Subject: tethered inspection robot for dam intakes, 50 a year

Hello,

We fit out inspection stations for a hydropower company. Its divers now check intake screens in murky reservoirs, and an outfall in the sea. We need a small tethered underwater vehicle with camera, lamps, all-round scanning sonar and a gripper, at about 50 a year.

It must work at 80 m, in fresh and salt water. It has to pass a screen opening 450 mm wide and 400 mm high, and stow in a locker 750 mm long. One person carries it, so 16 kg at most, ready to dive without tether. It should make 0.8 m/s with the tether out, run 90 minutes on a charge, and slide sideways along a screen while facing it. The camera should look 40 degrees up and down.

The gripper takes rope and bars up to 65 mm thick, squeezes with 100 N, and brings up 1 kg (weighed in water). It must not let go when power fails. If power or link is lost, the vehicle should come up by itself.

Our winch and tether exist: 7.5 mm thick, one signal pair, 450 N working pull. None of that pull may reach a watertight fitting. The vehicle is also lifted out on a hook at one point; allow for twice its weight. Crews change fouled propellers on the quay with simple hand tools, and take the battery out for charging without opening the electronics.

This is a mid-priced tool: sensible parts, no luxury. You are a small underwater-equipment workshop, and we know that 50 a year won't pay for more than two moulding tools, or for long hand fitting.

Regards,
Station fit-out team

**Design reasoning**

**What the water and the crew ask**

1. *Load cases.* At 80 m the pressure is 0.8 MPa. The hoist gives 14.3 kg × 9.81 × 2 = 281 N, the tether 450 N. For drag I take the full outline, 0.376 × 0.346 m, and a coefficient of 1: 0.5 × 1,025 × 0.130 × 0.8² = 43 N. I allow 35 N more for the tether.

**Staying upright and passing the screen**

2. *Open frame, float on top, battery at the bottom.* A closed fairing would use up a large tool. One long tube for battery and electronics would save two sealed ends, but charging would open the electronics. It would also lift about 2.3 kg by 110 mm, and with it about 1.6 kg of buoyancy. I estimate only 36 mm between the centres of mass and buoyancy, and this would take (2.3 − 1.6) × 110 / 14.3 = 5.4 mm of it, so that loses.

3. *Frame.* Side panels are 10 mm HDPE, decks and bottom 12 mm. HDPE is slightly lighter than water, so the panels need no float of their own. M5 screws pull into barrel nuts, because threads in a plastic edge wear out. The float is closed-cell polyurethane foam, 450 × 336 × 56 mm, on four bonded stainless inserts.

**Moving sideways while facing the screen**

4. *Six thrusters.* Four lie level at 45°; two lift. Two level thrusters couldn't slide sideways. Eight would add pitch control, but eight controllers, 13 mm wide at 14.5 mm pitch, need 7 × 14.5 + 13 = 114.5 mm, and the tray is 95 mm wide. Going ahead, the stern pair runs in reverse, where I assume three quarters of the thrust: 2 × (45 + 34) × cos 45° = 112 N against 78 N needed. The tether pulls 161 mm off centre; holding heading costs about 7 N a thruster.

5. *Flooded direct drive.* A sealed motor would need a rotating seal at 0.8 MPa. Here the epoxy-dipped motor runs in water on polymer sleeves. Ideal power for 45 N through the 3,280 mm² between hub and blade tips is 45^1.5 / (2√(1,025 × 0.00328)) = 82 W. The motor gives 0.35 N m × 377 rad/s = 132 W, so the propeller must reach 62%.

6. *Air gap of 0.4 mm.* Printed parts can't hold that. A turned aluminium tube carries stator and bearings, its seat and bore cut in one chucking; the printed base only holds the tube.

7. *Propeller change.* The nozzle's outlet is open. Two M3 screws, reached along the axis, free tail cone and propeller.

**Keeping 80 m of water out**

8. *Two acrylic tubes.* The main one is 114 mm outside and 99 mm inside: 2 × 0.8 × 57² / (57² − 49.5²) = 6.5 MPa hoop stress at the bore. The battery's, 84 and 74 mm, sees 7.1 MPa. Each flange has two radial O-rings squeezed 16%, and is held by a nylon cord in a groove, so the acrylic needs no threads.

9. *Heat.* The speed controllers sit on an aluminium sink screwed to the rear flange, which touches the water.

**Seeing in murk**

10. *Sonar on the float.* Under the frame, the skids would block it. On top, the transducer's middle is 63 mm above the float. A stepper rated 0.05 N m turns the 37 g head in oil under a soft polyurethane boot. The boot passes sea pressure to the oil, so the head needs no pressure housing.

11. *Camera.* A servo tilts it ±45° behind a dome. About 25 g at 25 mm needs 0.006 N m; the servo is rated 0.1.

**Holding on without power**

12. *Screw-driven gripper.* A servo on the jaws would need current to hold. An M8 × 1.25 screw has a lead angle of 3.2°, well under its friction angle, so it locks itself. At 0.6 N m and a friction of 0.15 it pulls about 720 N. At mid-swing, where the lever is shortest, each jaw gets 720 / 2 × 12.5 / 42 = 107 N, 42 mm from its pin. Stall can reach 1.9 kN at low friction; the bearing's static rating is 2.6 kN.

**Tether and hook**

13. The tether takes half a turn round an acetal thimble and is clamped on both legs. A 4.76 mm aluminium plate on the port panel's outer face backs these bolts and the shackle's ear.

**Bought parts and cables**

- Bought: motors, controllers, 266 Wh battery, dome, lamps, servo, stepper, gear motor, sensors and computer.
- The rear cap has 15 ports: twelve for cables, three for vent, main switch and depth sensor. Battery poles run in separate 10 mm² leads for a 120 A peak. Slack behind the cap lets the battery flange come out.

**Making 50 a year**

- Moulded: nozzles (300 a year, drafted, with one slide) and the sonar boot, which needs an even, soft wall. These are the two tools.
- Printed in PA12: propellers, cones, motor bases, camera parts, tether clamp. Both propeller hands would need tools of their own.
- Routed: float and HDPE panels; one deck panel, turned over or round, serves all four corners.
- Turned, with milling where needed: flanges, caps, sonar base, gripper body. Jaws are milled.
- Laser cut: cradles and straps from 9.53 mm plate; the tray and lamp brackets are also bent.

**Assembly and service**

1. Build thrusters, battery tube and gripper.
2. Cable the rear cap, add flange, sink and tray, then slide the main tube on from the bow. The cabled cap never has to move.
3. Bond the sonar mount into the float and bolt on the oil-filled sonar.
4. Hang the level thrusters from the decks and the lifting pair from the sides.
5. Load the bottom panel; add port side, decks with the main tube, starboard side and float. Float screws are reached through 12 mm holes in the bottom.
6. Fit propellers and shackle, vacuum test, trim in water.

For charging, draw the cord, lever off the battery's rear flange, unplug and pull the pack out by its loop.

**Check against the brief**

- Opening 450 × 400 mm: met, 376 × 346 over shackle and sonar.
- Length 750 mm: met, about 650 from shackle to swinging jaw tips.
- 16 kg: met, about 14.3 kg with cables and oil.
- 80 m: tube stress is low against acrylic's 100 MPa or so, and even an endless battery tube buckles only at 2 × 3,000 / 0.86 × (5 / 79)³ = 1.8 MPa. The dome is rated 100 m; whole vehicle to be pressure tested.
- Salt water: not shown; steel screws in aluminium call for zinc anodes, which aren't in the model yet.
- 0.8 m/s: not shown. At 3 N a metre, the 35 N covers only 12 m of tether square to the flow. The buyer must say how much is out, and its drag be worked out; then to be tested, since cables shadow part of the stern jets.
- Sideways motion: met by the thruster layout.
- 90 minutes: spare lift is 1.1 kg in fresh water, and in the sea 15.4 litres × 0.025 = 0.4 kg more. Holding down 1.5 kg takes 7.4 N from each lifting thruster, ideally 5.5 W. At an efficiency of one third that is 33 W for both, or 2.2 A: 18 Ah / (9 + 2.2) A mean = 1.6 h. That is 7% over on an assumed 9 A, so not shown: the mean draw is to be worked out from a typical dive, and tested.
- Camera 40°: met, 45° both ways.
- Gripper 65 mm: met, 75 mm at the tips. 100 N: 107 N calculated 42 mm from the pins, to be tested, as friction decides it. A 65 mm bar sits 62 mm out and gets only about 77 N at rated torque, but the driver lets the motor squeeze until it stalls, at about 1.2 N m: 77 × 1.2 / 0.6 = 154 N, to be tested on such a bar too.
- Grip without power: met by the self-locking screw.
- 1 kg: the lifting thrusters, which lift in reverse, give about 2 × 34 = 68 N, but the load sits 322 mm ahead and nothing drives pitch. I estimate the bow drops about 26°. To be tested. If it can't be steered so, the lifting pair must stand fore and aft.
- Rising by itself: to be trimmed and tested, also with 1 kg in the jaws, because they don't let go. A 44 mm float would leave only about 0.1 kg of spare lift in fresh water. To rise with 1 kg takes 1 / (1 − 0.25) = 1.3 litres more foam, at 0.25 kg a litre, or about 12 mm over the float's plan of 0.115 m². So the float is 56 mm thick, and spare lift in fresh water is about 1.1 kg, of which 1 kg in the jaws leaves 0.1 kg. This adds 0.3 kg and costs some running time, because the lifting thrusters must hold the unloaded vehicle down. The tether's weight in water, to be asked of the buyer, comes off the 0.1 kg. Missed with a heavier load or a fixed bar: a parted tether can't help. This stays open until a drop weight is drawn and the buyer says whether the jaws may open.
- Tether 450 N: even if both legs pull in full, the thimble's two M5 bolts see 2 × 450 / (2 × 14.2) = 32 MPa in shear. Their bending across the soft panel is to be worked out, and may call for steel sleeves. That no pull reaches the penetrator isn't shown until grip on the jacket is tested.
- Hook 281 N: the vehicle hangs askew, so about 167 N pulls sideways at the shackle's bow, 37 mm from the ear's hole, where the ear is weakest: 167 × 37 / (33 × 4.76² / 6) = 50 MPa in the plate alone, against about 275 at yield. The ear holds; the whole lift is to be tested.
- Propeller and battery service: met; the stern port propeller has to be turned to pass the thimble.
- Two tools: met. Mid price: not costed. Hand fitting: not timed; 16 potted penetrators are to be reckoned in both.

Two more weak spots. Astern, the float clips the lowest part of the sonar's fan. A mount 35 mm taller, 381 mm overall, would clear it; it isn't drawn yet. And the 5 mm jaw pins are heavily loaded at 1.9 kN with work gripped close to them. Pins of 316 steel could bend there, so they are of duplex steel, with about twice the yield strength; they are still to be tried at stall.

design.py (build123d, millimetres) builds the pieces and their assembly, and ends with product, the parts list, where each made piece names the folder of its shop programs. Its other words: bodies: what moves as one, the first standing still; joins: how the copies of a body hold; joints: a tree, each at 0 in the pose drawn; stops: copies that meet at the end of a range; loops: pins that close a linkage; couples: gears, screws, belts and cables; cables: drawn only; order: each copy with the way it comes from, and how far; show: about six seconds of the product at work; slack: loose by nature, but captive; along: threaded on before the wire is fixed; yearly: how many are made in a year; spec: the ratings, loads, sizes and flows of such a product; drives: what moves each axis; tools: tool points with their payload; balances: it walks, flies, swims or balances. Part 1 of 4:

FILE: design.py
"""Tethered inspection ROV: an H-shaped float on an open frame, six thrusters, two pressure tubes, scanning sonar, tilting camera and gripper."""

import math
from collections import namedtuple
from functools import cache

from build123d import *

# x points forward, y to port; the skids stand on z = 0.

SIDES = (1, -1)
CORNERS = [(1, 1), (1, -1), (-1, 1), (-1, -1)]
PITCH = {2.5: 0.45, 3: 0.5, 4: 0.7, 5: 0.8, 8: 1.25, 10: 1.5}  # ISO 261, coarse
CLEARANCE = {2.5: 2.9, 3: 3.4, 4: 4.5, 5: 5.5}  # ISO 273, medium
Tapped = namedtuple("Tapped", "d thread depth")
LEAD_IN, CLOSE_3 = 0.5, 3.2

# Float
FLOAT_LENGTH, FLOAT_WIDTH = 450, 336
FLOAT_Z, FLOAT_HEIGHT = 212, 56  # underside and thickness; 12 of it lift 1 kg in the jaws
NOTCH_WIDTH, NOTCH_DEPTH = 138, 65
NOTCH_R = 6  # the cutter's corner
WELL_D, WELL_Y, WELL_THROAT = 104, 119, 76
LOBE_R, TIP_R, EDGE_R = 12, 4, 3
SIDE_BEVEL, END_SLOPE, END_DROP, BLEND_R = 20, 40, 16, 20
TUNNEL_R = 59.5  # room for the main tube
STRAP_POCKET, HEAD_POCKET, PAD_POCKET = (16, 122, 37), (16, 226, 4), (38, 4)  # reliefs over straps and screw heads
INSERT_X, INSERT_Y, INSERT_D, INSERT_LENGTH, INSERT_GLUE = 88, 138, 16, 22, 0.2
INSERT_RIBS, INSERT_GROOVE_D, INSERT_GROOVE = (5, 13), 13, 3  # keys for the resin
INSERT_HOLE = Tapped(5, 15, 18)

# Frame
SIDE_T, PANEL_T, PLATE_T = 10, 12, 9.53  # HDPE sheet and 3/8 in aluminium plate
PAD_R = 50  # from a thruster's axis to its pad
SIDE_Y = WELL_Y + PAD_R
SIDE_TOP, SIDE_END, SKID_END, SKID_RISE, SIDE_R = 215, 222, 190, 55, 16
SHACKLE_X, SHACKLE_Z, SHACKLE_HOLE, EAR_R = -238, 150, 7, 11
QUARTER_X, QUARTER_FOOT, QUARTER_T = -150, 2, 4.76  # front edge, lower edge and thickness of the plate on the port quarter
JET_RELIEF = (-130, 30)  # x and radius; the stern port thruster's jet, and its propeller when it is changed, pass the quarter here
WINDOW_X, WINDOW_R = (28, 196), 14
WINDOW_ROWS = [(34, 86), (104, 188)]
DECK_Z = FLOAT_Z - PANEL_T / 2
DECK_X, DECK_Y, DECK_R = (58, 212), 78, 8
DECK_SCREWS_X = (80, 190)
BOTTOM_Z, BOTTOM_X, BOTTOM_R = 10, (-184, 215), 10
BOTTOM_TOP = BOTTOM_Z + PANEL_T / 2
BOTTOM_SCREWS_X = (-165, -75, 75, 165)
BUMPER_X, BUMPER_WIDTH = -228, 130  # the bottom panel's stern meets a wall or pile before the cables do
BOW_NOTCH = (100, 65, 45)  # width, depth and middle, beside the gripper
BOTTOM_WINDOWS = [(0, 102, 116, 100), (0, -102, 116, 100), (-160, 0, 96, 110), (-40, 0, 80, 70), (82, 0, 104, 70)]  # x, y, length, width
BARREL_D, BARREL_PLAY, BARREL_AT, EDGE_HOLE_DEPTH = 10, 0.1, 14, 23  # M5 barrel nuts, from the panels' edges
FRAME_WASHER, CLAMP_WASHER = (5.3, 15, 1.2), (5.3, 10, 1)  # ISO 7093 and ISO 7089
DRIVER_HOLE = 12  # in the bottom panel, under each float screw
BALLAST = (60, 25, 20)
BALLAST_AT = [(-97 - 28 * k, -100) for k in range(3)]  # trimmed level against sonar, gripper and quarter plate, with lift left for 1 kg in the jaws
THIMBLE_AT, THIMBLE_D, THIMBLE_HEIGHT, THIMBLE_R, THIMBLE_GROOVE, THIMBLE_HOLES = (-160, 96), 58, 15, 25, 8, 24  # x and z, inside the port panel
TETHER_D = 7.5
CLAMP_AT, CLAMP_GRIP, CLAMP_WIDTH, CLAMP_GAP, CLAMP_HEEL, CLAMP_SCREWS = (-202, THIMBLE_AT[1]), 24, 78, 1, 4, (17, 33)
CLAMP_BORE, CLAMP_BELL, CLAMP_RIB, CLAMP_RIB_R, CLAMP_RIBS = 7, (12, 3), 0.4, 1, 4  # the bell mouth's length and flare

# Pressure tubes: 4 in and 3 in enclosures, bored right through from thicker cast tube
Hull = namedtuple("Hull", "d tube_d stock_bore bore way bolt_circle bolts cap length face_ring stern z entry")
MAIN = Hull(115, 114, 96, 99, 84, 106.7, 8, 8, 300, 90, -154, 184, 180)
BATTERY = Hull(85, 84, 71, 74, 62, 78, 6, 6, 260, 66, -140, 74, 270)
LIP, SPIGOT, SPIGOT_PLAY = 8, 26, 0.2
SEAL_CORD, SEAL_GAP, SEAL_GROOVE, SEALS_AT = 2.5, 2.1, 3.15, (13, 20)
MOUTH_RELIEF, MOUTH_DEPTH, MOUTH_RAMP = 1.2, 8.5, 2  # the O-rings pass groove and notch unsqueezed, and meet only the ramp
FACE_CORD, FACE_GROOVE, FACE_DEPTH = 2, 2.7, 1.55
LOCK_CORD, LOCK_GROOVE, LOCK_AT = 2, 2.15, 5
LOCK_WRAP, LOCK_TAIL, LOCK_TAB = 345, 4, (2.4, 10, 16)  # degrees in the groove; from the tube's outside to the tab
ENTRY_SLOT = 2.6  # the cord's way in, on a tangent to its groove, a hull's entry degrees from the key notch
KEY_NOTCH = (4.6, 3)  # on the port side; takes the key screw's tip and ends short of the cord's groove
PRY_D, PRY_DEPTH, PRY_HEIGHT = 12.7, 3.5, 2  # two slots under each flange's lip
CAP_HOLE, CAP_GRIP, CAP_COUNTERBORE, CAP_PILOT, CAP_RECESS, PILOT_PLAY = 3.1, 6, 6, 1, 1, 0.1
PORT_D, PORT_SEAT_D, PORT_SEAT = 10.1, 13.8, 1.15  # M10 bulkhead port with a 10 x 1.5 O-ring
PORT_RINGS = [(33.5, 10, 0), (16, 5, 18)]  # radius, count, first angle from port; 18.8 apart or more, so that a socket goes on every head and nut
BATTERY_PORTS_R = 21
BATTERY_PORTS = [(-BATTERY_PORTS_R, 0), (BATTERY_PORTS_R, 0), (0, -BATTERY_PORTS_R)]  # plus, minus and relief valve
VENT_PORT, SWITCH_PORT, DEPTH_PORT = 1, 3, 4
DOME_R, DOME_WALL, DOME_RIM_D, DOME_RIM = 46, 5, 100, 5
PACK_D, PACK_LENGTH = 72, 152  # sixteen 21700 cells in two layers
PACK_PAD, PAD_D, PAD_BORE = 25, 73.5, 58
PAD_FITTED = (BATTERY.length - 2 * SPIGOT - PACK_LENGTH) / 3  # one pad at the bow and two, glued together, round the leads; each squeezed by a quarter
PACK_BAND, PACK_BAND_WIDTH, PACK_BAND_AT = 1.2, 9, 15  # foam tape, lightly squeezed in the tube
PACK_PLUG, PACK_SOCKET = (12, 16), (9, 15)  # AS150: plus is a plug in the pack's socket, minus a socket (bore, outside) on its sunk pin; neither fits the other pole
PULL_LOOP, PULL_WEBBING = (24, 45), (15, 1)  # opening and reach; width and thickness
PEN_FLANGE_D, PEN_HEAD, PEN_AF, PEN_NOSE, PEN_SHANK, PEN_PLAIN = 15.5, 6, 12, 16, 15, 3
PEN_BORE, PEN_CUP_D, PEN_CUP, PORT_RELIEF = 6.3, 8.5, 12, 4.5
FITTING_AF, NUT_AF, NUT_HEIGHT = 16, 14, 5

# Cradles and straps
LINER, LINER_WIDTH, LINER_SQUEEZE = 1, 12, 0.15
STRAP_WALL, STRAP_GAP, STRAP_LUG, STRAP_SCREW, STRAP_END, STRAP_R = 6, 1, 11, 10, 16, 2
STRAP_HOLE, FOOT_HOLE, POST_HOLE = Tapped(4, 11, 14), Tapped(5, 14.5, 17.5), Tapped(4, 14.5, 17.5)
CRADLE_X, CRADLE_WALL, CRADLE_END, POST_SCREWS_Y = 75, 7, 112, (86, 104)
BATTERY_SADDLES_X, SADDLE_FOOT, SADDLE_SCREW_Y, SADDLE_SHOULDER = (-95, 15), 40, 30, 20
GRIPPER_SADDLES_X = (160, 200)

# Thruster, about its own z with the inlet up and the pad on +x
THRUST_X, THRUST_Y, HEAVE_Z = 160, 112, 185
THRUST_Z = FLOAT_Z - PANEL_T - PAD_R
NOZZLE_R, NOZZLE_BORE_R, NOZZLE_END, NOZZLE_WALL, BELL_Z, WAIST_Z = 48.5, 39, 23, 3, 15, -18.5
LIP_ROUND, DRAFT, SOCKET_DRAFT = 1, 1, 0.6
PAD_HOLES, PAD_Z, PAD_BOSS, PAD_RIB, PAD_INSERT, PAD_HOLE_DEPTH = 19, -4, 8.4, 2, (4, 5), 7.5  # four M3 on a 19 square
HUB_R, HUB_BORE_R, PRINT_PLAY = 20, 17.5, 0.2  # the play is a side's
ARM_Z, ARM_END, ARM_FOOT, ARM_FOOT_Z, ARM_SCREW_SEAT = 16, 44, (6, 8, 11.5), 10, 47
BASE_FRONT, BASE_BACK, WEB, TUBE_END = 31, 16, (25, 29), -1
POST_D, POST_FLAT, BUSH_D, BUSH_BORE, BUSH_LENGTH, BUSH_FLANGE, BUSH_PRESS = 11, 5, 7, 5, 5, (11, 1), 0.03
POST_PLAY, POST_FLANGE, POST_BOSS, SPIGOT_GLUE = 0.04, (13, 1.5), 15, 0.04  # plays on the diameter: with the bearings' they take 0.07 of the 0.4 air gap
STATOR_D, STATOR_Z, STATOR_TEETH, MAGNETS = 28, (1, 13), 9, 12
RING_D, RING_BORE, RING_Z = 35, 32, (-6, 14.5)
ROTOR_BACK, ROTOR_FRONT, ROTOR_BOSS, ROTOR_BORE, ROTOR_HOLES_R, FLUSH_HOLE = -8, -3, (10, -2.1), 4, 10, 4
SHAFT_D, SHAFT_PRESS, SHAFT_END, SHAFT_GROOVE = 4.95, 0.02, 37, (4.5, 3.15)
COLLAR_Z, COLLAR = 30.1, (10, 6)  # DIN 705 A5
PROP_D, PROP_WALL, BLADES, BLADE_PITCH = 76, 3, 3, 70
BLADE_ROWS = [(15, 17, 3), (23, 25, 2.6), (31, 31, 2), (40, 29, 1.5)]  # radius, chord, thickness
NOSE_TIP, TAIL_TIP, CONE_WALL, NOSE_SCREW_R, NOSE_SCREW_Z = 58, -52, 2.5, 12.5, 34
TAIL_BASE, TAIL_STEP, TAIL_SCREW_Z, SCREW_BOSS_R = ROTOR_BACK - PROP_WALL, 1.5, -15, 4.4
MOTOR_LEAD_R, MOTOR_CABLE = 12.5, 6
PILOT_29, PILOT_22 = 2.3, 1.8  # for tapping screws

# Sonar, about its own z from the float's top
SONAR_X, SONAR_Y, SONAR_D, SONAR_HEIGHT, SONAR_EDGE_R = 160, 120, 77, 78, 4
SONAR_SEAM, SONAR_FLOOR, SONAR_BORE, SONAR_TOP = 30, 12, 54, 48
BOOT_RIM, BOOT_DISH = 6, 0.8  # the rim round the cap's flat top
BOOT_WALL, BOOT_STRETCH, BOOT_DRAFT, BOOT_SHOULDER = 2.5, 0.15, 0.6, 41
SONAR_LAND, SONAR_GROOVES, SONAR_GROOVE = 71, (33.5, 37.5), (0.6, 2)  # the band presses the skirt into two grooves
BOOT_BAND, BOOT_BAND_Z, BOOT_SQUEEZE = (0.6, 9), 31, 0.35  # thickness and width
SMALL_CORD, SMALL_GAP, SMALL_GROOVE = 2, 1.5, 2.65  # the gripper's O-rings
SONAR_PORT_Z, SONAR_PORT_X, SONAR_SPOT = 17.5, -37, 20
OIL_SCREW, OIL_CORD, OIL_SEAT = 5, 1, (7.6, 0.75)  # filling port in the floor
SONAR_BOLTS_R, SONAR_BOLT_HOLE, M3_HOLE = 15, Tapped(3, 8, 9.5), Tapped(3, 7, 8.5)
MOUNT_D, MOUNT_BORE, MOUNT_FLANGE, MOUNT_LENGTH = 44, 18, (56, 4), 38
SONAR_BOARD, SONAR_BOARD_HOLES, SONAR_SPACER = 36, 30.5, 8
SHEET_T = 1.9  # 14 gauge
MOTOR_PLATE_D, MOTOR_PLATE_SCREWS_R, LEAD_HOLE, LEAD_HOLE_R = 68, 30.5, 7, 22.3
STEPPER, STEPPER_HOLES, STEPPER_PILOT, STEPPER_SHAFT = (35, 20), 26, (22, 2), (5, 18)  # NEMA 14
COIL, COIL_GAP = (20, 8, 3), 0.4  # rotary transformer
CARRIER_Z, CARRIER_T, CARRIER_R, CARRIER_HUB = SONAR_TOP + STEPPER_PILOT[1] + 2 * COIL[2] + COIL_GAP, 3, 31, 16
TRANSDUCER, TRANSDUCER_X, TRANSDUCER_LEAD, INDEX_X, CARRIER_SCREW_Z = (8, 50, 8), 10, (15, 63.5), -22, 63

# Gripper, about its own z (forward) from the jaw pins, with y up
GRIP_X, GRIP_Y, KEEPER_D = 280, -50, 20
GRIP_Z, GRIP_D, GRIP_BORE, GRIP_STOCK_BORE, GRIP_TUBE, GRIP_LANDS, GRIP_PLAY = 38, 36, 30, 29, (-200, -33), (18, 58), 0.1
GRIP_MOUTH_D, GRIP_MOUTH, GRIP_STEP = 31.4, 7, 6.3  # the O-rings pass the screw holes unsqueezed; a step on each spigot fills the mouth
HEAD_D, HEAD_FRONT, HEAD_NECK, HEAD_FLAT, FORK_GAP, FORK_FLOOR = 44, 10, -24, 13.5, 16.4, -16
HEAD_SPIGOT, HEAD_BACK, HEAD_THREAD, HEAD_PITCH, HEAD_RELIEF = -54, -69.8, 26, 1, 2
TUBE_SCREW_AT, TUBE_SEAL_AT, TUBE_HOLE = 4.5, 11.5, Tapped(3, 6.5, 7.5)  # from each end of the tube
PLUG_SPIGOT, PLUG_FLANGE, PLUG_HOLE = 16, 6, Tapped(10, 16, 22)
JAW_PIVOT, JAW_SWING, JAW_T, JAW_LAP, JAW_HUB_R, JAW_TAIL, JAW_SLOT = 12.5, 40, 16, 3.2, 6, (16.5, 18), (9.2, 6.1)
JAW_HEEL, JAW_FLAT, JAW_BITE_R, JAW_HOOK, JAW_TIP, JAW_BACK, JAW_FILLET = 18, 42, 36, 50, 5, 10, 3  # the hook and the back's heading in degrees
FINGERS_X, FINGER_PLAY = 40, 0.8
FINGER_T = (JAW_T - 3 * FINGER_PLAY) / 4
PIN_D, PIN_PLAY, PIN_HEAD, JAW_BORE, KEEPER_T, KEEPER_BOSS = 5, 0.04, (8, 1.5), 5.1, 2, (16, 1.6)
ROD_D, ROD_PLAY, ROD_BACK, TONGUE_T, TONGUE, ROD_HOLE, ROD_SEALS = 12, 0.06, -52, 6, (6, 13), Tapped(8, 20, 24), (-23, -29)
TONGUE_D, TONGUE_RAMP = 10.6, 15  # the tongue passes the rod seals untouched, and a 15 degree ramp opens them
CROSS_PIN_D, CROSS_PIN_PLAY, PUSH_HOLE, PIN_PLUG = 6, 0.03, 3, (8, 10)  # the pin slips in, and is captive between the cheeks
HEAD_CHIN = FORK_GAP / 2 + PIN_PLUG[1] + 0.1  # the lower cheek's outside
STROKE = 2 * JAW_PIVOT * math.tan(math.radians(JAW_SWING / 2))
CROSS_PIN_Z = -STROKE / 2
THRUST_BEARING, THRUST_Z0, ROD_ROOM = (8, 22, 11), -70, (19.5, -40.5)  # 30/8, static rating 2.6 kN
ROD_COLLAR_D, ROD_COLLAR_Z = 17, ROD_ROOM[1] - STROKE  # it meets the head when the jaws are fully open
SCREW_D, SCREW_TIP, SCREW_THREAD_END, SCREW_HUB = 8, -33.5, -60.5, (12, -83)
CUP_D, CUP_FRONT, CUP_FLOOR, CUP_BACK, CUP_BORE, CUP_SLOT, COUPLING_Z = 29.6, -60.5, -84, -88, 14, 6.5, -78
GEAR_MOTOR, GEAR_MOTOR_PILOT, GEAR_MOTOR_HOLES, GEAR_SHAFT, DRIVER_LENGTH = (28, 75), 12, 19, (6, -74), 9
KEY, KEY_Z, KEY_SEAT, KEYWAY, KEYWAY_RUN_OUT = (2, 8), -79.5, 1.2, 1, (3, -74.5)  # DIN 6885 B 2 x 2 x 8; depths in shaft and hub; the cross hole that the broach ends in

# Inside the main tube: x as in the vehicle, y and z from the tube's axis
TRAY_X, TRAY_WIDTH, TRAY_FLANGE, TRAY_CORNER, BEND_R = (-92, 112), 95, 9, 3, 1.9
SINK_X, SINK_T, SINK_ARM, SINK_LUG = (MAIN.stern + SPIGOT, -54), 9.5, 8, (4, 12)  # the lug's thickness and top
SINK_SCREWS_R, SINK_SCREWS_AT, TRAY_SCREWS_PITCH = 44.8, (2, 11), (26, 72)
TRAY_SLOTS = [(-47, 0, 8, 70), (72, 34, 10, 10), (103, 34, 10, 10)]  # x, y, length, width
EDGING, EDGING_LIP = 1, 0.8
STANDOFF_D, STANDOFF = 4.2, 8
BOARD_T, BOARD_CORNER, BOARD_Z = 1.6, 3, STANDOFF - SHEET_T
ESC, ESC_X, ESC_PITCH = (30, 13, 6), -73, 14.5
POWER_BOARD, POWER_X, POWER_HOLES = (90, 88), 17, (52, 78)
MODEM, MODEM_X, MODEM_HOLES = (40, 46), -72, [(-14, -19), (15, 19)]
HAT, HAT_X, HAT_HOLES, HAT_SPACER = (65, 56), 66, (58, 49), 11  # Raspberry Pi HAT outline and holes
TERMINALS, TERMINAL = {"plus": (36, -5.5), "minus": (36, -20.5)}, (10, 8)  # from the board's middle; side and height
TERMINAL_PINS, TERMINAL_PITCH, TERMINAL_PIN, TERMINAL_HOLE = 4, 2.54, (1, 2.7), 1.6  # pins each way; their side and length
LUG_WIDTH, LUG_T, LUG_D, LUG_AXIS, LUG_BARREL, WAVE_T = 10, 1.5, 7, 3.7, (9, 22), 0.5
POWER_SOCKETS = {"switch": (-20, -27), "lamps": (-20, -14), "gripper": (-20, 2), "sonar": (-20, 23), "link": (37, 20)}  # from the board's middle
HAT_SOCKETS = {"thrusters": (-22, 0), "link": (6, 13), "depth": (-11, 15), "servo": (25, -8), "bow leak": (25, 8), "stern leak": (-13, -14)}
BULKHEAD_D, BULKHEAD_T, BULKHEAD_FOOT, BULKHEAD_SCREW = 98, 4, 10, (107, 14)
PROBE, PROBE_Z = (12, 5, 5), -45.5
TILT_X, SERVO_Y, SERVO_BODY, SERVO_HOLES_X, SERVO_SPLINE = 152, 8, (23, 12, 22), (-19.3, 8.3), 4.8
HORN, HORN_Z, SPLINE_TEETH, SPLINE_TOP = (9, 7), (5, 8), 21, 7.2  # the horn's arm, length and width
CRADLE_PLATE_X, CRADLE_ARM_Y, CAMERA, CAMERA_HOLES, CAMERA_X = 15, (13, 18.5), 32, 28, 21

# Lamps
LAMP_X, LAMP_Y, LAMP_RISE, LAMP_D, LAMP_LENGTH = 190, 128, 28, 38, 68
BRACKET_WIDTH, BRACKET_HOLES, BRACKET_EAR = 28, 14, 8

BELOW = (Align.CENTER, Align.CENTER, Align.MAX)
ABOVE = (Align.CENTER, Align.CENTER, Align.MIN)


def half_section(points, rounds=()):
    """Half of a turned piece, through its axis z. points: (radius, z), or (radius, z, chamfer); rounds: (radius, z, fillet)."""
    with BuildSketch(Plane.XZ) as section:
        Polygon(*[p[:2] for p in points], align=None)
        for p in points:
            if len(p) > 2:
                chamfer(section.vertices().sort_by_distance((*p[:2], 0))[0], p[2])
        for p in rounds:
            fillet(section.vertices().sort_by_distance((*p[:2], 0))[0], p[2])
    return section.sketch


def band(d0, d1, z0, z1):
    """The half section of a plain ring."""
    return half_section([(d0 / 2, z0), (d1 / 2, z0), (d1 / 2, z1), (d0 / 2, z1)])


def groove(d0, d1, z, width):
    revolve(band(d0, d1, z - width / 2, z + width / 2), Axis.Z, mode=Mode.SUBTRACT)


def drill(d, depth):
    Cylinder(d / 2, depth, align=BELOW, mode=Mode.SUBTRACT)


def tap(hole):
    drill(hole.d, hole.thread)
    drill(round(hole.d - PITCH[hole.d], 1), hole.depth)


def facing(origin, normal):
    """A place on a face, with its z out of the face."""
    return Plane(origin, z_dir=normal).location


def polar(radius, degrees):
    return radius * math.cos(math.radians(degrees)), radius * math.sin(math.radians(degrees))


def square(length, width=None):
    return [(sx * length / 2, sy * (width or length) / 2) for sx, sy in CORNERS]


def bolts(hull):
    """The cap screws; the first is the key screw."""
    return [polar(hull.bolt_circle / 2, 360 * k / hull.bolts) for k in range(hull.bolts)]


def seat(tube_d):
    """The radius of a cradle or strap round a lined tube."""
    return tube_d / 2 + LINER


# Seen from astern, x of a cap points to starboard.
PORT_PLACES = [(r, 180 - first - 360 * k / count) for r, count, first in PORT_RINGS for k in range(count)]
MAIN_PORTS = [polar(*place) for place in PORT_PLACES]

LEVEL_THRUSTERS = [Plane((sx * THRUST_X, sy * THRUST_Y, THRUST_Z), x_dir=(0, 0, 1), z_dir=(sx, -sy, 0)).location for sx, sy in CORNERS]
HEAVE_THRUSTERS = [Plane((0, sy * WELL_Y, HEAVE_Z), x_dir=(0, sy, 0), z_dir=(0, 0, -1)).location for sy in SIDES]
THRUSTERS = LEVEL_THRUSTERS + HEAVE_THRUSTERS
RIGHT_HANDED, LEFT_HANDED = (0, 1, 4), (2, 3, 5)  # bow pair against stern pair, port heave against starboard: their torques cancel in surge, sway and heave
PAD_POINTS = [(PAD_R, y, PAD_Z + z) for y, z in square(PAD_HOLES)]


def spot(place, *point):
    """Where a point of a placed piece lies in the vehicle."""
    return (place * Pos(*point)).position


def pad_holes(thruster):
    return [spot(thruster, *p) for p in PAD_POINTS]


# ---------------------------------------------------------------- float and frame

MOUNT_HOLES = [(MOUNT_FLANGE[0] + 1, FLOAT_HEIGHT - MOUNT_LENGTH + MOUNT_FLANGE[1]), (MOUNT_D + 2 * INSERT_GLUE, FLOAT_HEIGHT)]


def float_plan():
    with BuildSketch() as plan:
        Rectangle(FLOAT_LENGTH, FLOAT_WIDTH)
        fillet(plan.vertices(), LOBE_R)
        with GridLocations(FLOAT_LENGTH, 0, 2, 1):
            RectangleRounded(2 * NOTCH_DEPTH, NOTCH_WIDTH, NOTCH_R, mode=Mode.SUBTRACT)
        fillet(plan.vertices().filter_by(lambda v: abs(abs(v.X) - FLOAT_LENGTH / 2) + abs(abs(v.Y) - NOTCH_WIDTH / 2) < 0.01), LOBE_R)
        with GridLocations(0, 2 * WELL_Y, 1, 2):
            Circle(WELL_D / 2, mode=Mode.SUBTRACT)
        with GridLocations(0, FLOAT_WIDTH, 1, 2):
            Rectangle(WELL_THROAT, FLOAT_WIDTH - 2 * WELL_Y, mode=Mode.SUBTRACT)
        throat = plan.vertices().filter_by(lambda v: abs(abs(v.X) - WELL_THROAT / 2) < 0.01)
        fillet(throat, TIP_R)
    return plan.sketch


def float_crown(plane, size, run, drop):
    """The float seen from an end or a side: flat on top, and falling by drop over the last run."""
    half, past = size / 2 + 1, drop / run
    with BuildSketch(plane) as crown:
        Polygon((-half, -1), (half, -1), (half, FLOAT_HEIGHT - drop - past), (size / 2 - run, FLOAT_HEIGHT), (run - size / 2, FLOAT_HEIGHT), (-half, FLOAT_HEIGHT - drop - past), align=None)
        fillet(crown.vertices().group_by(Axis.Y)[-1], BLEND_R)
    return crown.sketch


def cradle_pockets(pocket):
    with BuildSketch() as pockets:
        with GridLocations(2 * CRADLE_X, 0, 2, 1):
            RectangleRounded(*pocket[:2], NOTCH_R)
    return pockets.sketch


@cache
def make_float():
    with BuildPart() as part:
        extrude(float_plan(), FLOAT_HEIGHT)
        fillet(part.edges().group_by(Axis.Z)[-1], EDGE_R)
        extrude(float_crown(Plane.YZ, FLOAT_WIDTH, SIDE_BEVEL, SIDE_BEVEL), FLOAT_LENGTH, both=True, mode=Mode.INTERSECT)
        extrude(float_crown(Plane.XZ, FLOAT_LENGTH, END_SLOPE, END_DROP), FLOAT_WIDTH, both=True, mode=Mode.INTERSECT)
        with Locations((0, 0, MAIN.z - FLOAT_Z)):
            Cylinder(TUNNEL_R, FLOAT_LENGTH, rotation=(0, 90, 0), mode=Mode.SUBTRACT)
        for pocket in (STRAP_POCKET, HEAD_POCKET):
            extrude(cradle_pockets(pocket), pocket[2], mode=Mode.SUBTRACT)
        with Locations([facing((*pad_centre(thruster), 0), (0, 0, -1)) for thruster in LEVEL_THRUSTERS]):
            drill(*PAD_POCKET)
        with Locations([facing((sx * INSERT_X, sy * INSERT_Y, 0), (0, 0, -1)) for sx, sy in CORNERS]):
            drill(INSERT_D + INSERT_GLUE, INSERT_LENGTH)
        with Locations(facing((SONAR_X, SONAR_Y, 0), (0, 0, -1))):
            for hole in MOUNT_HOLES:
                drill(*hole)
    return part.part


def pad_centre(thruster):
    return tuple(spot(thruster, PAD_R, 0, PAD_Z))[:2]


def insert_section():
    return half_section([(0, 0), (INSERT_D / 2, 0, LEAD_IN), (INSERT_D / 2, INSERT_LENGTH, 1), (0, INSERT_LENGTH)])


@cache
def make_float_insert():
    with BuildPart() as part:
        revolve(insert_section(), Axis.Z)
        for z in INSERT_RIBS:
            groove(INSERT_GROOVE_D, INSERT_D + 1, z, INSERT_GROOVE)
        with Locations(facing((0, 0, 0), (0, 0, -1))):
            tap(INSERT_HOLE)
    return part.part


SIDE_SCREWS = [(sx * x, DECK_Z) for sx in SIDES for x in DECK_SCREWS_X] + [(x, BOTTOM_Z) for x in BOTTOM_SCREWS_X]
SIDE_PAD_HOLES = [(p.X, p.Z) for p in pad_holes(HEAVE_THRUSTERS[0])]
SIDE_HOLES = {CLEARANCE[3]: SIDE_PAD_HOLES, CLEARANCE[5]: SIDE_SCREWS}
QUARTER_SCREWS = [(x, z) for x, z in SIDE_SCREWS if x < QUARTER_X]
THIMBLE_FEET = [(0, sy * THIMBLE_HOLES / 2) for sy in SIDES]
CLAMP_FEET = [(0, sy * y) for sy in SIDES for y in CLAMP_SCREWS]
THIMBLE_BOLTS, CLAMP_BOLTS = [[(x, z + rise) for _, rise in feet] for (x, z), feet in ((THIMBLE_AT, THIMBLE_FEET), (CLAMP_AT, CLAMP_FEET))]
QUARTER_HOLES = {CLEARANCE[5]: QUARTER_SCREWS + THIMBLE_BOLTS + CLAMP_BOLTS, SHACKLE_HOLE: [(SHACKLE_X, SHACKLE_Z)]}
PORT_HOLES = {**SIDE_HOLES, **QUARTER_HOLES, CLEARANCE[5]: SIDE_SCREWS + THIMBLE_BOLTS + CLAMP_BOLTS}
SHACKLE_EAR = [(-SIDE_END, SHACKLE_Z + 3 * EAR_R), (SHACKLE_X - EAR_R, SHACKLE_Z + EAR_R), (SHACKLE_X - EAR_R, SHACKLE_Z - EAR_R), (-SIDE_END, SHACKLE_Z - 3 * EAR_R)]


def side_plan(ear=(), windows_end=-WINDOW_X[1]):
    with BuildSketch() as plan:
        Polygon((-SKID_END, 0), (SKID_END, 0), (SIDE_END, SKID_RISE), (SIDE_END, SIDE_TOP), (-SIDE_END, SIDE_TOP), *ear, (-SIDE_END, SKID_RISE), align=None)
        fillet(plan.vertices(), SIDE_R)
        for low, high in WINDOW_ROWS:
            for aft, fore in (WINDOW_X, (windows_end, -WINDOW_X[0])):
                with Locations((aft, low)):
                    RectangleRounded(fore - aft, high - low, WINDOW_R, align=Align.MIN, mode=Mode.SUBTRACT)
    return plan.sketch


def relieve_for_jet():
    with Locations((JET_RELIEF[0], THRUST_Z)):
        Circle(JET_RELIEF[1], mode=Mode.SUBTRACT)


def port_plan():
    with BuildSketch() as plan:
        add(side_plan(SHACKLE_EAR, QUARTER_X))
        relieve_for_jet()
    return plan.sketch


def side_panel(plan, holes):
    with BuildPart() as part:
        extrude(plan, SIDE_T)
        for d, points in holes.items():
            with Locations([(*p, SIDE_T) for p in points]):
                drill(d, SIDE_T)
    return part.part


@cache
def make_port_panel():
    return side_panel(port_plan(), PORT_HOLES)


@cache
def make_starboard_panel():
    return side_panel(side_plan(), SIDE_HOLES)


def quarter_plan():
    with BuildSketch() as plan:
        Polygon((-SKID_END, QUARTER_FOOT), (QUARTER_X, QUARTER_FOOT), (QUARTER_X, SIDE_TOP), (-SIDE_END, SIDE_TOP), *SHACKLE_EAR, (-SIDE_END, SKID_RISE), align=None)
        fillet(plan.vertices(), SIDE_R)
        relieve_for_jet()
        for d, points in QUARTER_HOLES.items():
            with Locations(points):
                Circle(d / 2, mode=Mode.SUBTRACT)
    return plan.sketch


@cache
def make_quarter_plate():
    """It backs the shackle's ear and the tether's bolts, and leads their pull into deck and bottom."""
    with BuildPart() as part:
        extrude(quarter_plan(), QUARTER_T)
    return part.part


DECK_BARRELS = [(x, SIDE_Y - BARREL_AT) for x in DECK_SCREWS_X]
DECK_HOLES = {CLEARANCE[3]: [(p.X, p.Y) for p in pad_holes(LEVEL_THRUSTERS[0])],
              CLEARANCE[4]: [(CRADLE_X, y) for y in POST_SCREWS_Y],
              CLEARANCE[5]: [(INSERT_X, INSERT_Y)],
              BARREL_D: DECK_BARRELS}


def deck_plan():
    with BuildSketch() as plan:
        with Locations((DECK_X[0], DECK_Y)):
            Rectangle(DECK_X[1] - DECK_X[0], SIDE_Y - DECK_Y, align=Align.MIN)
        fillet(plan.vertices(), DECK_R)
    return plan.sketch


@cache
def make_deck_panel():
    """Turned over or round, it serves all four corners."""
    with BuildPart() as part:
        extrude(deck_plan(), PANEL_T / 2, both=True)
        for d, points in DECK_HOLES.items():
            with Locations([(*p, PANEL_T / 2) for p in points]):
                drill(d, PANEL_T)
        with Locations([facing((x, SIDE_Y, 0), (0, 1, 0)) for x in DECK_SCREWS_X]):
            drill(CLEARANCE[5], EDGE_HOLE_DEPTH)
    return part.part


BATTERY_FEET = [(x, sy * SADDLE_SCREW_Y) for x in BATTERY_SADDLES_X for sy in SIDES]
GRIPPER_FEET = [(x, GRIP_Y + sy * (seat(GRIP_D) + STRAP_SCREW)) for x in GRIPPER_SADDLES_X for sy in SIDES]
LAMP_FEET = [(LAMP_X + sx * BRACKET_HOLES / 2, sy * LAMP_Y) for sy in SIDES for sx in SIDES]
BOTTOM_BARRELS = [(x, sy * (SIDE_Y - BARREL_AT)) for sy in SIDES for x in BOTTOM_SCREWS_X]
BOTTOM_HOLES = {CLEARANCE[5]: BATTERY_FEET + BALLAST_AT, CLEARANCE[4]: GRIPPER_FEET, BARREL_D: BOTTOM_BARRELS, DRIVER_HOLE: square(2 * INSERT_X, 2 * INSERT_Y)}
BOTTOM_TAPPED = {4: LAMP_FEET}


def bottom_plan():
    with BuildSketch() as plan:
        half = [(BOTTOM_X[1], SIDE_Y), (BOTTOM_X[0], SIDE_Y), (BUMPER_X, BUMPER_WIDTH / 2)]
        Polygon(*half, *[(x, -y) for x, y in reversed(half)], align=None)
        with Locations((BOTTOM_X[1], BOW_NOTCH[2])):
            Rectangle(2 * BOW_NOTCH[1], BOW_NOTCH[0], mode=Mode.SUBTRACT)
        fillet(plan.vertices(), BOTTOM_R)
        for x, y, length, width in BOTTOM_WINDOWS:
            with Locations((x, y)):
                RectangleRounded(length, width, WINDOW_R, mode=Mode.SUBTRACT)
    return plan.sketch


@cache
def make_bottom_panel():
    with BuildPart() as part:
        extrude(bottom_plan(), PANEL_T / 2, both=True)
        for d, points in (*BOTTOM_HOLES.items(), *BOTTOM_TAPPED.items()):
            with Locations([(*p, PANEL_T / 2) for p in points]):
                drill(d, PANEL_T)
        with Locations([facing((x, sy * SIDE_Y, 0), (0, sy, 0)) for x in BOTTOM_SCREWS_X for sy in SIDES]):
            drill(CLEARANCE[5], EDGE_HOLE_DEPTH)
    return part.part


@cache
def make_ballast():
    with BuildPart() as part:
        Box(BALLAST[1], BALLAST[0], BALLAST[2], align=BELOW)
        tap(FOOT_HOLE)
    return part.part


def thimble_section():
    return half_section([(0, 0), (THIMBLE_D / 2, 0, 1), (THIMBLE_D / 2, THIMBLE_HEIGHT, 1), (0, THIMBLE_HEIGHT)])


@cache
def make_thimble():
    """The tether takes half a turn round it and is clamped on both legs, so that no pull reaches the penetrator."""
    with BuildPart() as part:
        revolve(thimble_section(), Axis.Z)
        with BuildSketch(Plane.XZ):
            with Locations((THIMBLE_R + THIMBLE_GROOVE / 2, THIMBLE_HEIGHT / 2)):
                SlotCenterToCenter(THIMBLE_GROOVE, THIMBLE_GROOVE)
        revolve(axis=Axis.Z, mode=Mode.SUBTRACT)
        with Locations([(*p, THIMBLE_HEIGHT) for p in THIMBLE_FEET]):
            drill(5, THIMBLE_HEIGHT)
    return part.part


CLAMP_MOUTH = -CLAMP_GRIP / 2 - CLAMP_BELL[0]


def clamp_groove():
    """The half section of the tether's way along x: ribs that bite its jacket, and a bell mouth toward the stern."""
    r, end = CLAMP_BORE / 2, CLAMP_GRIP / 2
    rim = (CLAMP_MOUTH, r + CLAMP_BELL[1])
    with BuildSketch() as section:
        with BuildLine():
            Polyline(rim, (CLAMP_MOUTH, 0), (end, 0), (end, r), (-end, r))
            TangentArc((-end, r), rim, tangent=(-1, 0))
        make_face()
        with Locations((0, r + CLAMP_RIB_R - CLAMP_RIB)):
            with GridLocations(CLAMP_GRIP / CLAMP_RIBS, 0, CLAMP_RIBS, 1):
                Circle(CLAMP_RIB_R, mode=Mode.SUBTRACT)
    return section.sketch


@cache
def make_tether_clamp():
    """One of two like halves, about the tether's plane. They rock on a narrow heel between its legs and stand open at both, so more pull on the bolts is more grip."""
    with BuildPart() as way_through:
        revolve(clamp_groove(), Axis.X)
    with BuildPart() as part:
        with Locations((CLAMP_MOUTH, 0, -CLAMP_GAP / 2)):
            Box(CLAMP_GRIP + CLAMP_BELL[0], CLAMP_WIDTH, (THIMBLE_HEIGHT - CLAMP_GAP) / 2, align=(Align.MIN, Align.CENTER, Align.MAX))
        fillet(part.edges().filter_by(Axis.Z), EDGE_R)
        with Locations((CLAMP_MOUTH, 0, 0)):
            Box(CLAMP_GRIP + CLAMP_BELL[0], CLAMP_HEEL, CLAMP_GAP / 2, align=(Align.MIN, Align.CENTER, Align.MAX))
        with GridLocations(0, 2 * THIMBLE_R, 1, 2):
            add(way_through.part, mode=Mode.SUBTRACT)
        with Locations(CLAMP_FEET):
            drill(CLEARANCE[5], THIMBLE_HEIGHT)
    return part.part


# Cradles and straps lie in their own xy, about the tube's axis, with y up.

def strap_plan(tube_d):
    r = seat(tube_d)
    with BuildSketch() as plan:
        Circle(r + STRAP_WALL)
        Rectangle(2 * (r + STRAP_END), 2 * STRAP_LUG)
        split(bisect_by=Plane.XZ.offset(-STRAP_GAP), keep=Keep.BOTTOM)
        fillet(plan.vertices().group_by(Axis.Y)[-1].filter_by(lambda v: abs(v.X) > r + STRAP_SCREW), STRAP_R)
        Circle(r, mode=Mode.SUBTRACT)
    return plan.sketch


def strap(tube_d):
    with BuildPart() as part:
        extrude(strap_plan(tube_d), PLATE_T / 2, both=True)
        with Locations([facing((sx * (seat(tube_d) + STRAP_SCREW), STRAP_LUG, 0), (0, 1, 0)) for sx in SIDES]):
            drill(CLEARANCE[4], STRAP_LUG)
    return part.part


@cache
def make_main_strap():
    return strap(MAIN.tube_d)


@cache
def make_battery_strap():
    return strap(BATTERY.tube_d)


@cache
def make_gripper_strap():
    return strap(GRIP_D)


POST_HEIGHT = FLOAT_Z - PANEL_T - MAIN.z


def cradle_plan():
    r = seat(MAIN.tube_d)
    knee = polar(r + CRADLE_WALL, -55)
    half = [knee, (CRADLE_END, -6), (CRADLE_END, POST_HEIGHT), (DECK_Y, POST_HEIGHT), (DECK_Y, 0)]
    with BuildSketch() as plan:
        Circle(r + CRADLE_WALL)
        split(bisect_by=Plane.XZ, keep=Keep.TOP)
        Polygon(*half, *[(-x, y) for x, y in reversed(half)], align=None)
        fillet(plan.vertices().filter_by(lambda v: abs(v.X) >= DECK_Y), STRAP_R)
        Circle(r, mode=Mode.SUBTRACT)
    return plan.sketch


@cache
def make_main_cradle():
    with BuildPart() as part:
        extrude(cradle_plan(), PLATE_T / 2, both=True)
        with Locations([facing((sx * (seat(MAIN.tube_d) + STRAP_SCREW), 0, 0), (0, 1, 0)) for sx in SIDES]):
            tap(STRAP_HOLE)
        with Locations([facing((sx * y, POST_HEIGHT, 0), (0, 1, 0)) for sx in SIDES for y in POST_SCREWS_Y]):
            tap(POST_HOLE)
    return part.part


def battery_saddle_plan():
    end, foot = seat(BATTERY.tube_d) + STRAP_END, BOTTOM_TOP - BATTERY.z
    with BuildSketch() as plan:
        Polygon((-SADDLE_FOOT, foot), (SADDLE_FOOT, foot), (end, -SADDLE_SHOULDER), (end, 0), (-end, 0), (-end, -SADDLE_SHOULDER), align=None)
        fillet(plan.vertices(), STRAP_R)
        Circle(seat(BATTERY.tube_d), mode=Mode.SUBTRACT)
    return plan.sketch


@cache
def make_battery_saddle():
    with BuildPart() as part:
        extrude(battery_saddle_plan(), PLATE_T / 2, both=True)
        with Locations([facing((sx * (seat(BATTERY.tube_d) + STRAP_SCREW), 0, 0), (0, 1, 0)) for sx in SIDES]):
            tap(STRAP_HOLE)
        with Locations([facing((sx * SADDLE_SCREW_Y, BOTTOM_TOP - BATTERY.z, 0), (0, -1, 0)) for sx in SIDES]):
            tap(FOOT_HOLE)
    return part.part


def gripper_saddle_plan():
    with BuildSketch() as plan:
        Rectangle(2 * (seat(GRIP_D) + STRAP_END), GRIP_Z - BOTTOM_TOP, align=(Align.CENTER, Align.MAX))
        fillet(plan.vertices(), STRAP_R)
        Circle(seat(GRIP_D), mode=Mode.SUBTRACT)
    return plan.sketch


@cache
def make_gripper_saddle():
    with BuildPart() as part:
        extrude(gripper_saddle_plan(), PLATE_T / 2, both=True)
        with Locations([facing((sx * (seat(GRIP_D) + STRAP_SCREW), 0, 0), (0, 1, 0)) for sx in SIDES]):
            drill(4, GRIP_Z - BOTTOM_TOP)
    return part.part


@cache
def make_lamp_bracket():
    """A U whose ears the two lamp screws draw onto the lamp's flats."""
    with BuildPart() as part:
        with BuildSketch(Plane.YZ) as channel:
            Rectangle(LAMP_D + 2 * SHEET_T, 2 * LAMP_RISE, align=(Align.CENTER, Align.MIN))
            fillet(channel.vertices().group_by(Axis.Y)[0], BEND_R + SHEET_T)
            with Locations((0, SHEET_T)):
                RectangleRounded(LAMP_D, 4 * LAMP_RISE, BEND_R, align=(Align.CENTER, Align.MIN), mode=Mode.SUBTRACT)
        extrude(amount=BRACKET_WIDTH, both=True)
        with BuildSketch(Plane.XZ) as ear:
            Rectangle(BRACKET_WIDTH, LAMP_RISE + BRACKET_EAR, align=(Align.CENTER, Align.MIN))
            fillet(ear.vertices().group_by(Axis.Y)[-1], BRACKET_EAR)
            with Locations((0, LAMP_RISE)):
                Circle(CLEARANCE[4] / 2, mode=Mode.SUBTRACT)
        extrude(amount=LAMP_D, both=True, mode=Mode.INTERSECT)
        with Locations([(sx * BRACKET_HOLES / 2, 0, SHEET_T) for sx in SIDES]):
            drill(CLEARANCE[4], SHEET_T)
    return part.part


# ---------------------------------------------------------------- thruster

LEAN = math.tan(math.radians(DRAFT))
LIP_R, LIP_Z = NOZZLE_R - LIP_ROUND, NOZZLE_END - NOZZLE_WALL / 2
THROAT_R = NOZZLE_BORE_R + LEAN * (BELL_Z - WAIST_Z)


def nozzle_section():
    """An even wall that opens into a bell; inside it is drafted both ways from the waist, outside from the lip."""
    outside, tail = THROAT_R + NOZZLE_WALL, THROAT_R + NOZZLE_WALL - LEAN * (BELL_Z + NOZZLE_END)
    top, under_lip = (LIP_R, NOZZLE_END), (LIP_R, NOZZLE_END - NOZZLE_WALL)
    with BuildSketch(Plane.XZ) as section:
        with BuildLine():
            Polyline((outside, BELL_Z), (tail, -NOZZLE_END), (tail - 2, -NOZZLE_END), (NOZZLE_BORE_R, WAIST_Z), (THROAT_R, BELL_Z))
            TangentArc((THROAT_R, BELL_Z), top, tangent=(LEAN, 1))
            RadiusArc(top, (NOZZLE_R, NOZZLE_END - LIP_ROUND), LIP_ROUND)
            Line((NOZZLE_R, NOZZLE_END - LIP_ROUND), (NOZZLE_R, under_lip[1] + LIP_ROUND))
            RadiusArc((NOZZLE_R, under_lip[1] + LIP_ROUND), under_lip, LIP_ROUND)
            TangentArc((outside, BELL_Z), under_lip, tangent=(LEAN, 1))
        make_face()
    return section.sketch


def nozzle_core(waist=-NOZZLE_END):
    """The room inside the middle of the wall, down to the waist."""
    middle = THROAT_R + NOZZLE_WALL / 2
    return half_section([(0, waist), (middle - 0.7, waist), (middle, BELL_Z + 1), (middle + 2, LIP_Z - 1.3), (LIP_R, LIP_Z), (LIP_R, NOZZLE_END + 1), (0, NOZZLE_END + 1)])


def arm_pad(grow, z):
    """The plan of the four sockets for the motor's arms, grown on their three closed sides."""
    with BuildSketch(Plane.XY.offset(z)) as pads:
        with PolarLocations(ARM_END + 0.1 + grow, 4):
            Rectangle(ARM_FOOT[0] + 2 + grow, ARM_FOOT[1] + 2 * (PRINT_PLAY + grow), align=(Align.MAX, Align.CENTER))
    return pads.sketch


@cache
def make_nozzle(drilled=True):
    """Its outlet is open, so that the propeller comes off through it while the thruster stays on the vehicle."""
    with BuildPart() as part:
        # Sockets for the motor's arms, and the pad: four bosses tied by ribs.
        floor, wall = ARM_FOOT_Z - NOZZLE_WALL, ARM_SCREW_SEAT - ARM_END - 0.2
        extrude(arm_pad(wall, floor), LIP_Z - floor, taper=-SOCKET_DRAFT)
        with BuildSketch(Plane.YZ.offset(PAD_R)):
            with Locations([p[1:] for p in PAD_POINTS]):
                Circle(PAD_BOSS / 2)
        extrude(amount=NOZZLE_BORE_R - PAD_R - 3, taper=-DRAFT)
        for turn in (0, 90, 180):
            with BuildSketch(Plane.YZ.offset(PAD_R)):
                with Locations(Location((0, PAD_Z), turn) * Pos(-PAD_HOLES / 2, 0)):
                    Rectangle(PAD_RIB, PAD_HOLES)
            extrude(amount=NOZZLE_BORE_R - PAD_R - 3, taper=-DRAFT)
        revolve(nozzle_core(), Axis.Z, mode=Mode.SUBTRACT)
        revolve(nozzle_section(), Axis.Z)
        extrude(arm_pad(0, ARM_FOOT_Z), NOZZLE_END, taper=-SOCKET_DRAFT, mode=Mode.SUBTRACT)
        if drilled:
            with Locations(ARM_SCREWS):
                Cylinder(CLOSE_3 / 2, 2 * NOZZLE_WALL, mode=Mode.SUBTRACT)
        with Locations([facing(p, (1, 0, 0)) for p in PAD_POINTS]):
            drill(PAD_INSERT[0], PAD_HOLE_DEPTH)
    return part.part


ARM_SCREWS = [Rot(0, 0, 90 * k) * facing((ARM_SCREW_SEAT, 0, ARM_Z), (1, 0, 0)) for k in range(4)]


POST_SEAT = WEB[1] - POST_FLANGE[1]


def bearing_tube_section():
    bore, seat_r, flange_r = (BUSH_D - BUSH_PRESS) / 2, (POST_D - POST_PLAY) / 2, POST_FLANGE[0] / 2
    return half_section([(bore, TUBE_END, 0.3), (seat_r, TUBE_END, 0.3), (seat_r, POST_SEAT), (flange_r, POST_SEAT), (flange_r, WEB[1], 0.3), (bore, WEB[1], 0.3)])


@cache
def make_bearing_tube():
    """It centres the stator on the bearings: seat and bore are cut in one chucking. Its flat keys it to base and stator, and the base's boss lies between its flange and the stator."""
    with BuildPart() as part:
        revolve(bearing_tube_section(), Axis.Z)
        with Locations((POST_FLAT, 0, POST_SEAT - 1)):
            Box(2, POST_D, POST_SEAT - TUBE_END, align=(Align.MIN, Align.CENTER, Align.MAX), mode=Mode.SUBTRACT)
    return part.part


@cache
def make_thruster_base():
    bore, recess, boss = POST_D / 2 + PRINT_PLAY, POST_FLANGE[0] / 2 + PRINT_PLAY, POST_BOSS / 2
    with BuildPart() as arm:
        with BuildSketch(Plane.YZ.offset(HUB_BORE_R)):
            with Locations((0, (BASE_FRONT + BASE_BACK) / 2)):
                Ellipse(2.8, 7)
        with BuildSketch(Plane.YZ.offset(ARM_END - ARM_FOOT[0] + 0.5)):
            with Locations((0, ARM_Z)):
                Ellipse(3, 5)
        loft()
        with Locations((ARM_END, 0, ARM_FOOT_Z)):
            Box(*ARM_FOOT, align=(Align.MAX, Align.CENTER, Align.MIN))
        with Locations(facing((ARM_END, 0, ARM_Z), (1, 0, 0))):
            drill(PILOT_29, 8)
    with BuildPart() as part:
        revolve(half_section([(bore, STATOR_Z[1]), (boss, STATOR_Z[1]), (boss, WEB[0]), (HUB_BORE_R - 0.5, WEB[0]), (HUB_BORE_R - 0.5, BASE_BACK), (HUB_R, BASE_BACK), (HUB_R, BASE_FRONT),
                              (HUB_BORE_R, BASE_FRONT), (HUB_BORE_R, WEB[1]), (recess + 1.2, WEB[1]), (recess + 1.2, BASE_FRONT), (recess, BASE_FRONT, 0.3), (recess, POST_SEAT), (bore, POST_SEAT, 0.3)]), Axis.Z)
        with PolarLocations(0, 4):
            add(arm.part)
        with Locations((POST_FLAT + PRINT_PLAY, 0, STATOR_Z[1])):
            Box(1, POST_D / 2, WEB[0] - STATOR_Z[1], align=(Align.MIN, Align.CENTER, Align.MIN))
        with Locations([(0, sy * NOSE_SCREW_R, WEB[1]) for sy in SIDES]):
            Cylinder(3.5, 11, align=BELOW)
            drill(PILOT_29, 9.5)
        with Locations((-MOTOR_LEAD_R, 0, WEB[1])):
            drill(MOTOR_CABLE + 1, WEB[1] - WEB[0])
    return part.part

def ogive(r, base, tip):
    """The half section of a cone's outside or inside."""
    with BuildSketch(Plane.XZ) as section:
        with BuildLine():
            Polyline((0, tip), (0, base), (r, base))
            TangentArc((r, base), (0, tip), tangent=(0, tip - base))
        make_face()
    return section.sketch


@cache
def make_nose_cone():
    with BuildPart() as part:
        revolve(ogive(HUB_R, BASE_FRONT, NOSE_TIP), Axis.Z)
        revolve(band(0, 2 * (HUB_BORE_R - PRINT_PLAY), WEB[1] + 0.3, BASE_FRONT), Axis.Z)
        revolve(ogive(HUB_BORE_R - 2, WEB[1], NOSE_TIP - 2 * CONE_WALL), Axis.Z, mode=Mode.SUBTRACT)
        with Locations([(0, sy * NOSE_SCREW_R, WEB[1]) for sy in SIDES]):
            Cylinder(SCREW_BOSS_R, 11, align=ABOVE)
        with Locations([(0, sy * NOSE_SCREW_R, NOSE_SCREW_Z) for sy in SIDES]):
            drill(CLOSE_3, NOSE_SCREW_Z - WEB[1])
            Cylinder(3, NOSE_TIP - NOSE_SCREW_Z, align=ABOVE, mode=Mode.SUBTRACT)
        with BuildSketch(Plane.YZ.offset(-8)):
            with Locations((0, BASE_FRONT + 3)):
                SlotOverall(30, MOTOR_CABLE + 1.5, rotation=90)
        extrude(amount=-HUB_R, mode=Mode.SUBTRACT)
    return part.part


@cache
def make_tail_cone():
    """It turns with the propeller, centred on its step; the same two screws hold both, and are reached along the axis."""
    with BuildPart() as room:
        revolve(ogive(HUB_BORE_R + PRINT_PLAY, TAIL_BASE, TAIL_TIP + 2 * CONE_WALL), Axis.Z)
        with Locations((0, 0, TAIL_BASE)):
            with PolarLocations(ROTOR_HOLES_R, 2):
                drill(2 * SCREW_BOSS_R, TAIL_BASE - TAIL_TIP)
    with BuildPart() as part:
        revolve(ogive(HUB_R, TAIL_BASE, TAIL_TIP), Axis.Z)
        revolve(band(2 * (HUB_BORE_R + PRINT_PLAY), 2 * HUB_R, TAIL_BASE, TAIL_BASE + TAIL_STEP - 0.3), Axis.Z)
        add(room.part, mode=Mode.SUBTRACT)
        with Locations((0, 0, TAIL_BASE)):
            with PolarLocations(ROTOR_HOLES_R, 2):
                drill(CLEARANCE[3], TAIL_BASE - TAIL_SCREW_Z)
            with PolarLocations(ROTOR_HOLES_R, 2, 90):
                drill(FLUSH_HOLE, TAIL_BASE - TAIL_TIP)
        with Locations((0, 0, TAIL_SCREW_Z)):
            with PolarLocations(ROTOR_HOLES_R, 2):
                drill(BUTTON_HEADS[3][0] + 0.7, TAIL_SCREW_Z - TAIL_TIP)
    return part.part


def propeller(hand):
    with BuildPart() as blade:
        for r, chord, thickness in BLADE_ROWS:
            with BuildSketch(Plane.YZ.offset(r)):
                SlotOverall(chord, thickness, rotation=hand * math.degrees(math.atan(BLADE_PITCH / (2 * math.pi * r))))
        loft()
        Cylinder(PROP_D / 2, PROP_D, rotation=(0, 0, 180), mode=Mode.INTERSECT)
    with BuildPart() as part:
        revolve(half_section([(0, TAIL_BASE), (HUB_BORE_R, TAIL_BASE, 0.3), (HUB_BORE_R, TAIL_BASE + TAIL_STEP), (HUB_R, TAIL_BASE + TAIL_STEP), (HUB_R, BASE_BACK - 1), (0, BASE_BACK - 1)]), Axis.Z)
        with PolarLocations(0, BLADES, 60):
            add(blade.part)
        revolve(half_section([(0, ROTOR_BACK), (RING_D / 2 + PRINT_PLAY, ROTOR_BACK), (RING_D / 2 + PRINT_PLAY, BASE_BACK - 1.5), (RING_D / 2 + 0.7, BASE_BACK - 1), (0, BASE_BACK - 1)]), Axis.Z, mode=Mode.SUBTRACT)
        with Locations((0, 0, ROTOR_BACK)):
            with PolarLocations(ROTOR_HOLES_R, 2):
                drill(CLEARANCE[3], PROP_WALL)
            with PolarLocations(ROTOR_HOLES_R, 2, 90):
                drill(FLUSH_HOLE, PROP_WALL)
    return part.part


@cache
def make_right_propeller():
    return propeller(1)


@cache
def make_left_propeller():
    with BuildPart() as part:
        add(mirror(make_right_propeller(), Plane.XZ, mode=Mode.PRIVATE))
    return part.part


def rotor_plate_section():
    spigot = (RING_BORE - SPIGOT_GLUE) / 2
    return half_section([(ROTOR_BORE / 2, ROTOR_BACK), (RING_D / 2, ROTOR_BACK, 0.3), (RING_D / 2, RING_Z[0]), (spigot, RING_Z[0]), (spigot, ROTOR_FRONT, LEAD_IN),
                         (ROTOR_BOSS[0] / 2, ROTOR_FRONT), (ROTOR_BOSS[0] / 2, ROTOR_BOSS[1]), (ROTOR_BORE / 2, ROTOR_BOSS[1])])


@cache
def make_rotor_plate():
    with BuildPart() as part:
        revolve(rotor_plate_section(), Axis.Z)
        with Locations((0, 0, ROTOR_FRONT)):
            with PolarLocations(ROTOR_HOLES_R, 2):
                drill(3, ROTOR_FRONT - ROTOR_BACK)
            with PolarLocations(ROTOR_HOLES_R, 2, 90):
                drill(FLUSH_HOLE, ROTOR_FRONT - ROTOR_BACK)
    return part.part


def shaft_section(stock=0):
    seat_r, r = (ROTOR_BORE + SHAFT_PRESS) / 2, SHAFT_D / 2 + stock
    return half_section([(0, ROTOR_BACK), (seat_r, ROTOR_BACK, 0.3), (seat_r, ROTOR_BOSS[1]), (r, ROTOR_BOSS[1]), (r, SHAFT_END, 0.3 + stock), (0, SHAFT_END)])


@cache
def make_rotor_shaft():
    """Its seat is knurled, and pressed into the rotor plate up to the shoulder."""
    with BuildPart() as part:
        revolve(shaft_section(), Axis.Z)
        groove(SHAFT_GROOVE[0], SHAFT_D + 1, COLLAR_Z + COLLAR[1] / 2, SHAFT_GROOVE[1])
    return part.part


# ---------------------------------------------------------------- pressure tubes

def mouth_d(hull):
    return hull.bore + MOUTH_RELIEF


def tube_section(hull):
    r, bore, mouth, end, land = hull.tube_d / 2, hull.bore / 2, mouth_d(hull) / 2, hull.length, MOUTH_DEPTH + MOUTH_RAMP
    return half_section([(r, 0, LEAD_IN), (r, end, LEAD_IN), (mouth, end, LEAD_IN), (mouth, end - MOUTH_DEPTH), (bore, end - land), (bore, land), (mouth, MOUTH_DEPTH), (mouth, 0, LEAD_IN)])


def key_notches(hull):
    with BuildSketch(Plane.YZ.offset(hull.tube_d / 2)) as notches:
        with Locations((0, 0), (0, hull.length)):
            SlotOverall(2 * KEY_NOTCH[1], KEY_NOTCH[0], rotation=90)
    return notches.sketch


def entry_run(hull):
    """How far the locking cord runs on its tangent, from the groove to the tube's outside."""
    return math.sqrt((hull.tube_d / 2) ** 2 - ((mouth_d(hull) - LOCK_GROOVE) / 2) ** 2)


def entry_slots(hull):
    """The slots' flat floors, which run on from the floor of the flange's groove."""
    floor = Plane(polar((mouth_d(hull) - LOCK_GROOVE) / 2, hull.entry), x_dir=polar(1, hull.entry + 90), z_dir=polar(1, hull.entry))
    with BuildSketch(floor) as slots:
        with Locations([(entry_run(hull) / 2, z) for z in (LOCK_AT, hull.length - LOCK_AT)]):
            SlotCenterToCenter(entry_run(hull), ENTRY_SLOT)
    return slots.sketch


def pressure_tube(hull):
    with BuildPart() as part:
        revolve(tube_section(hull), Axis.Z)
        for z in (LOCK_AT, hull.length - LOCK_AT):
            groove(hull.bore, mouth_d(hull) + LOCK_GROOVE, z, LOCK_GROOVE)
        extrude(key_notches(hull), -hull.tube_d / 4, mode=Mode.SUBTRACT)
        extrude(entry_slots(hull), hull.tube_d / 4, mode=Mode.SUBTRACT)
    return part.part


@cache
def make_main_tube():
    return pressure_tube(MAIN)


@cache
def make_battery_tube():
    return pressure_tube(BATTERY)


def flange_section(hull):
    """The tube's end lies on z = 0, the cap on z = LIP. A step on the spigot fills the tube's mouth and bears on the locking cord."""
    spigot, step, way = (hull.bore - SPIGOT_PLAY) / 2, (mouth_d(hull) - SPIGOT_PLAY) / 2, hull.way / 2
    return half_section([(way, -SPIGOT, LEAD_IN), (spigot, -SPIGOT, 1), (spigot, -MOUTH_DEPTH - 1), (step, LEAD_IN - MOUTH_DEPTH), (step, 0), (hull.d / 2, 0, 0.3), (hull.d / 2, LIP, LEAD_IN), (way, LIP, 0.3)])


def face_groove(hull):
    """Inside and outside diameter of the face seal's groove."""
    return hull.face_ring + FACE_CORD - FACE_GROOVE, hull.face_ring + FACE_CORD + FACE_GROOVE


SINK_SCREWS = [polar(SINK_SCREWS_R, angle) for rise in SINK_SCREWS_AT for angle in (rise, 180 - rise)]


def pry_slots(hull):
    return [polar((hull.d + PRY_D) / 2 - PRY_DEPTH, 180 / hull.bolts + turn) for turn in (0, 180)]
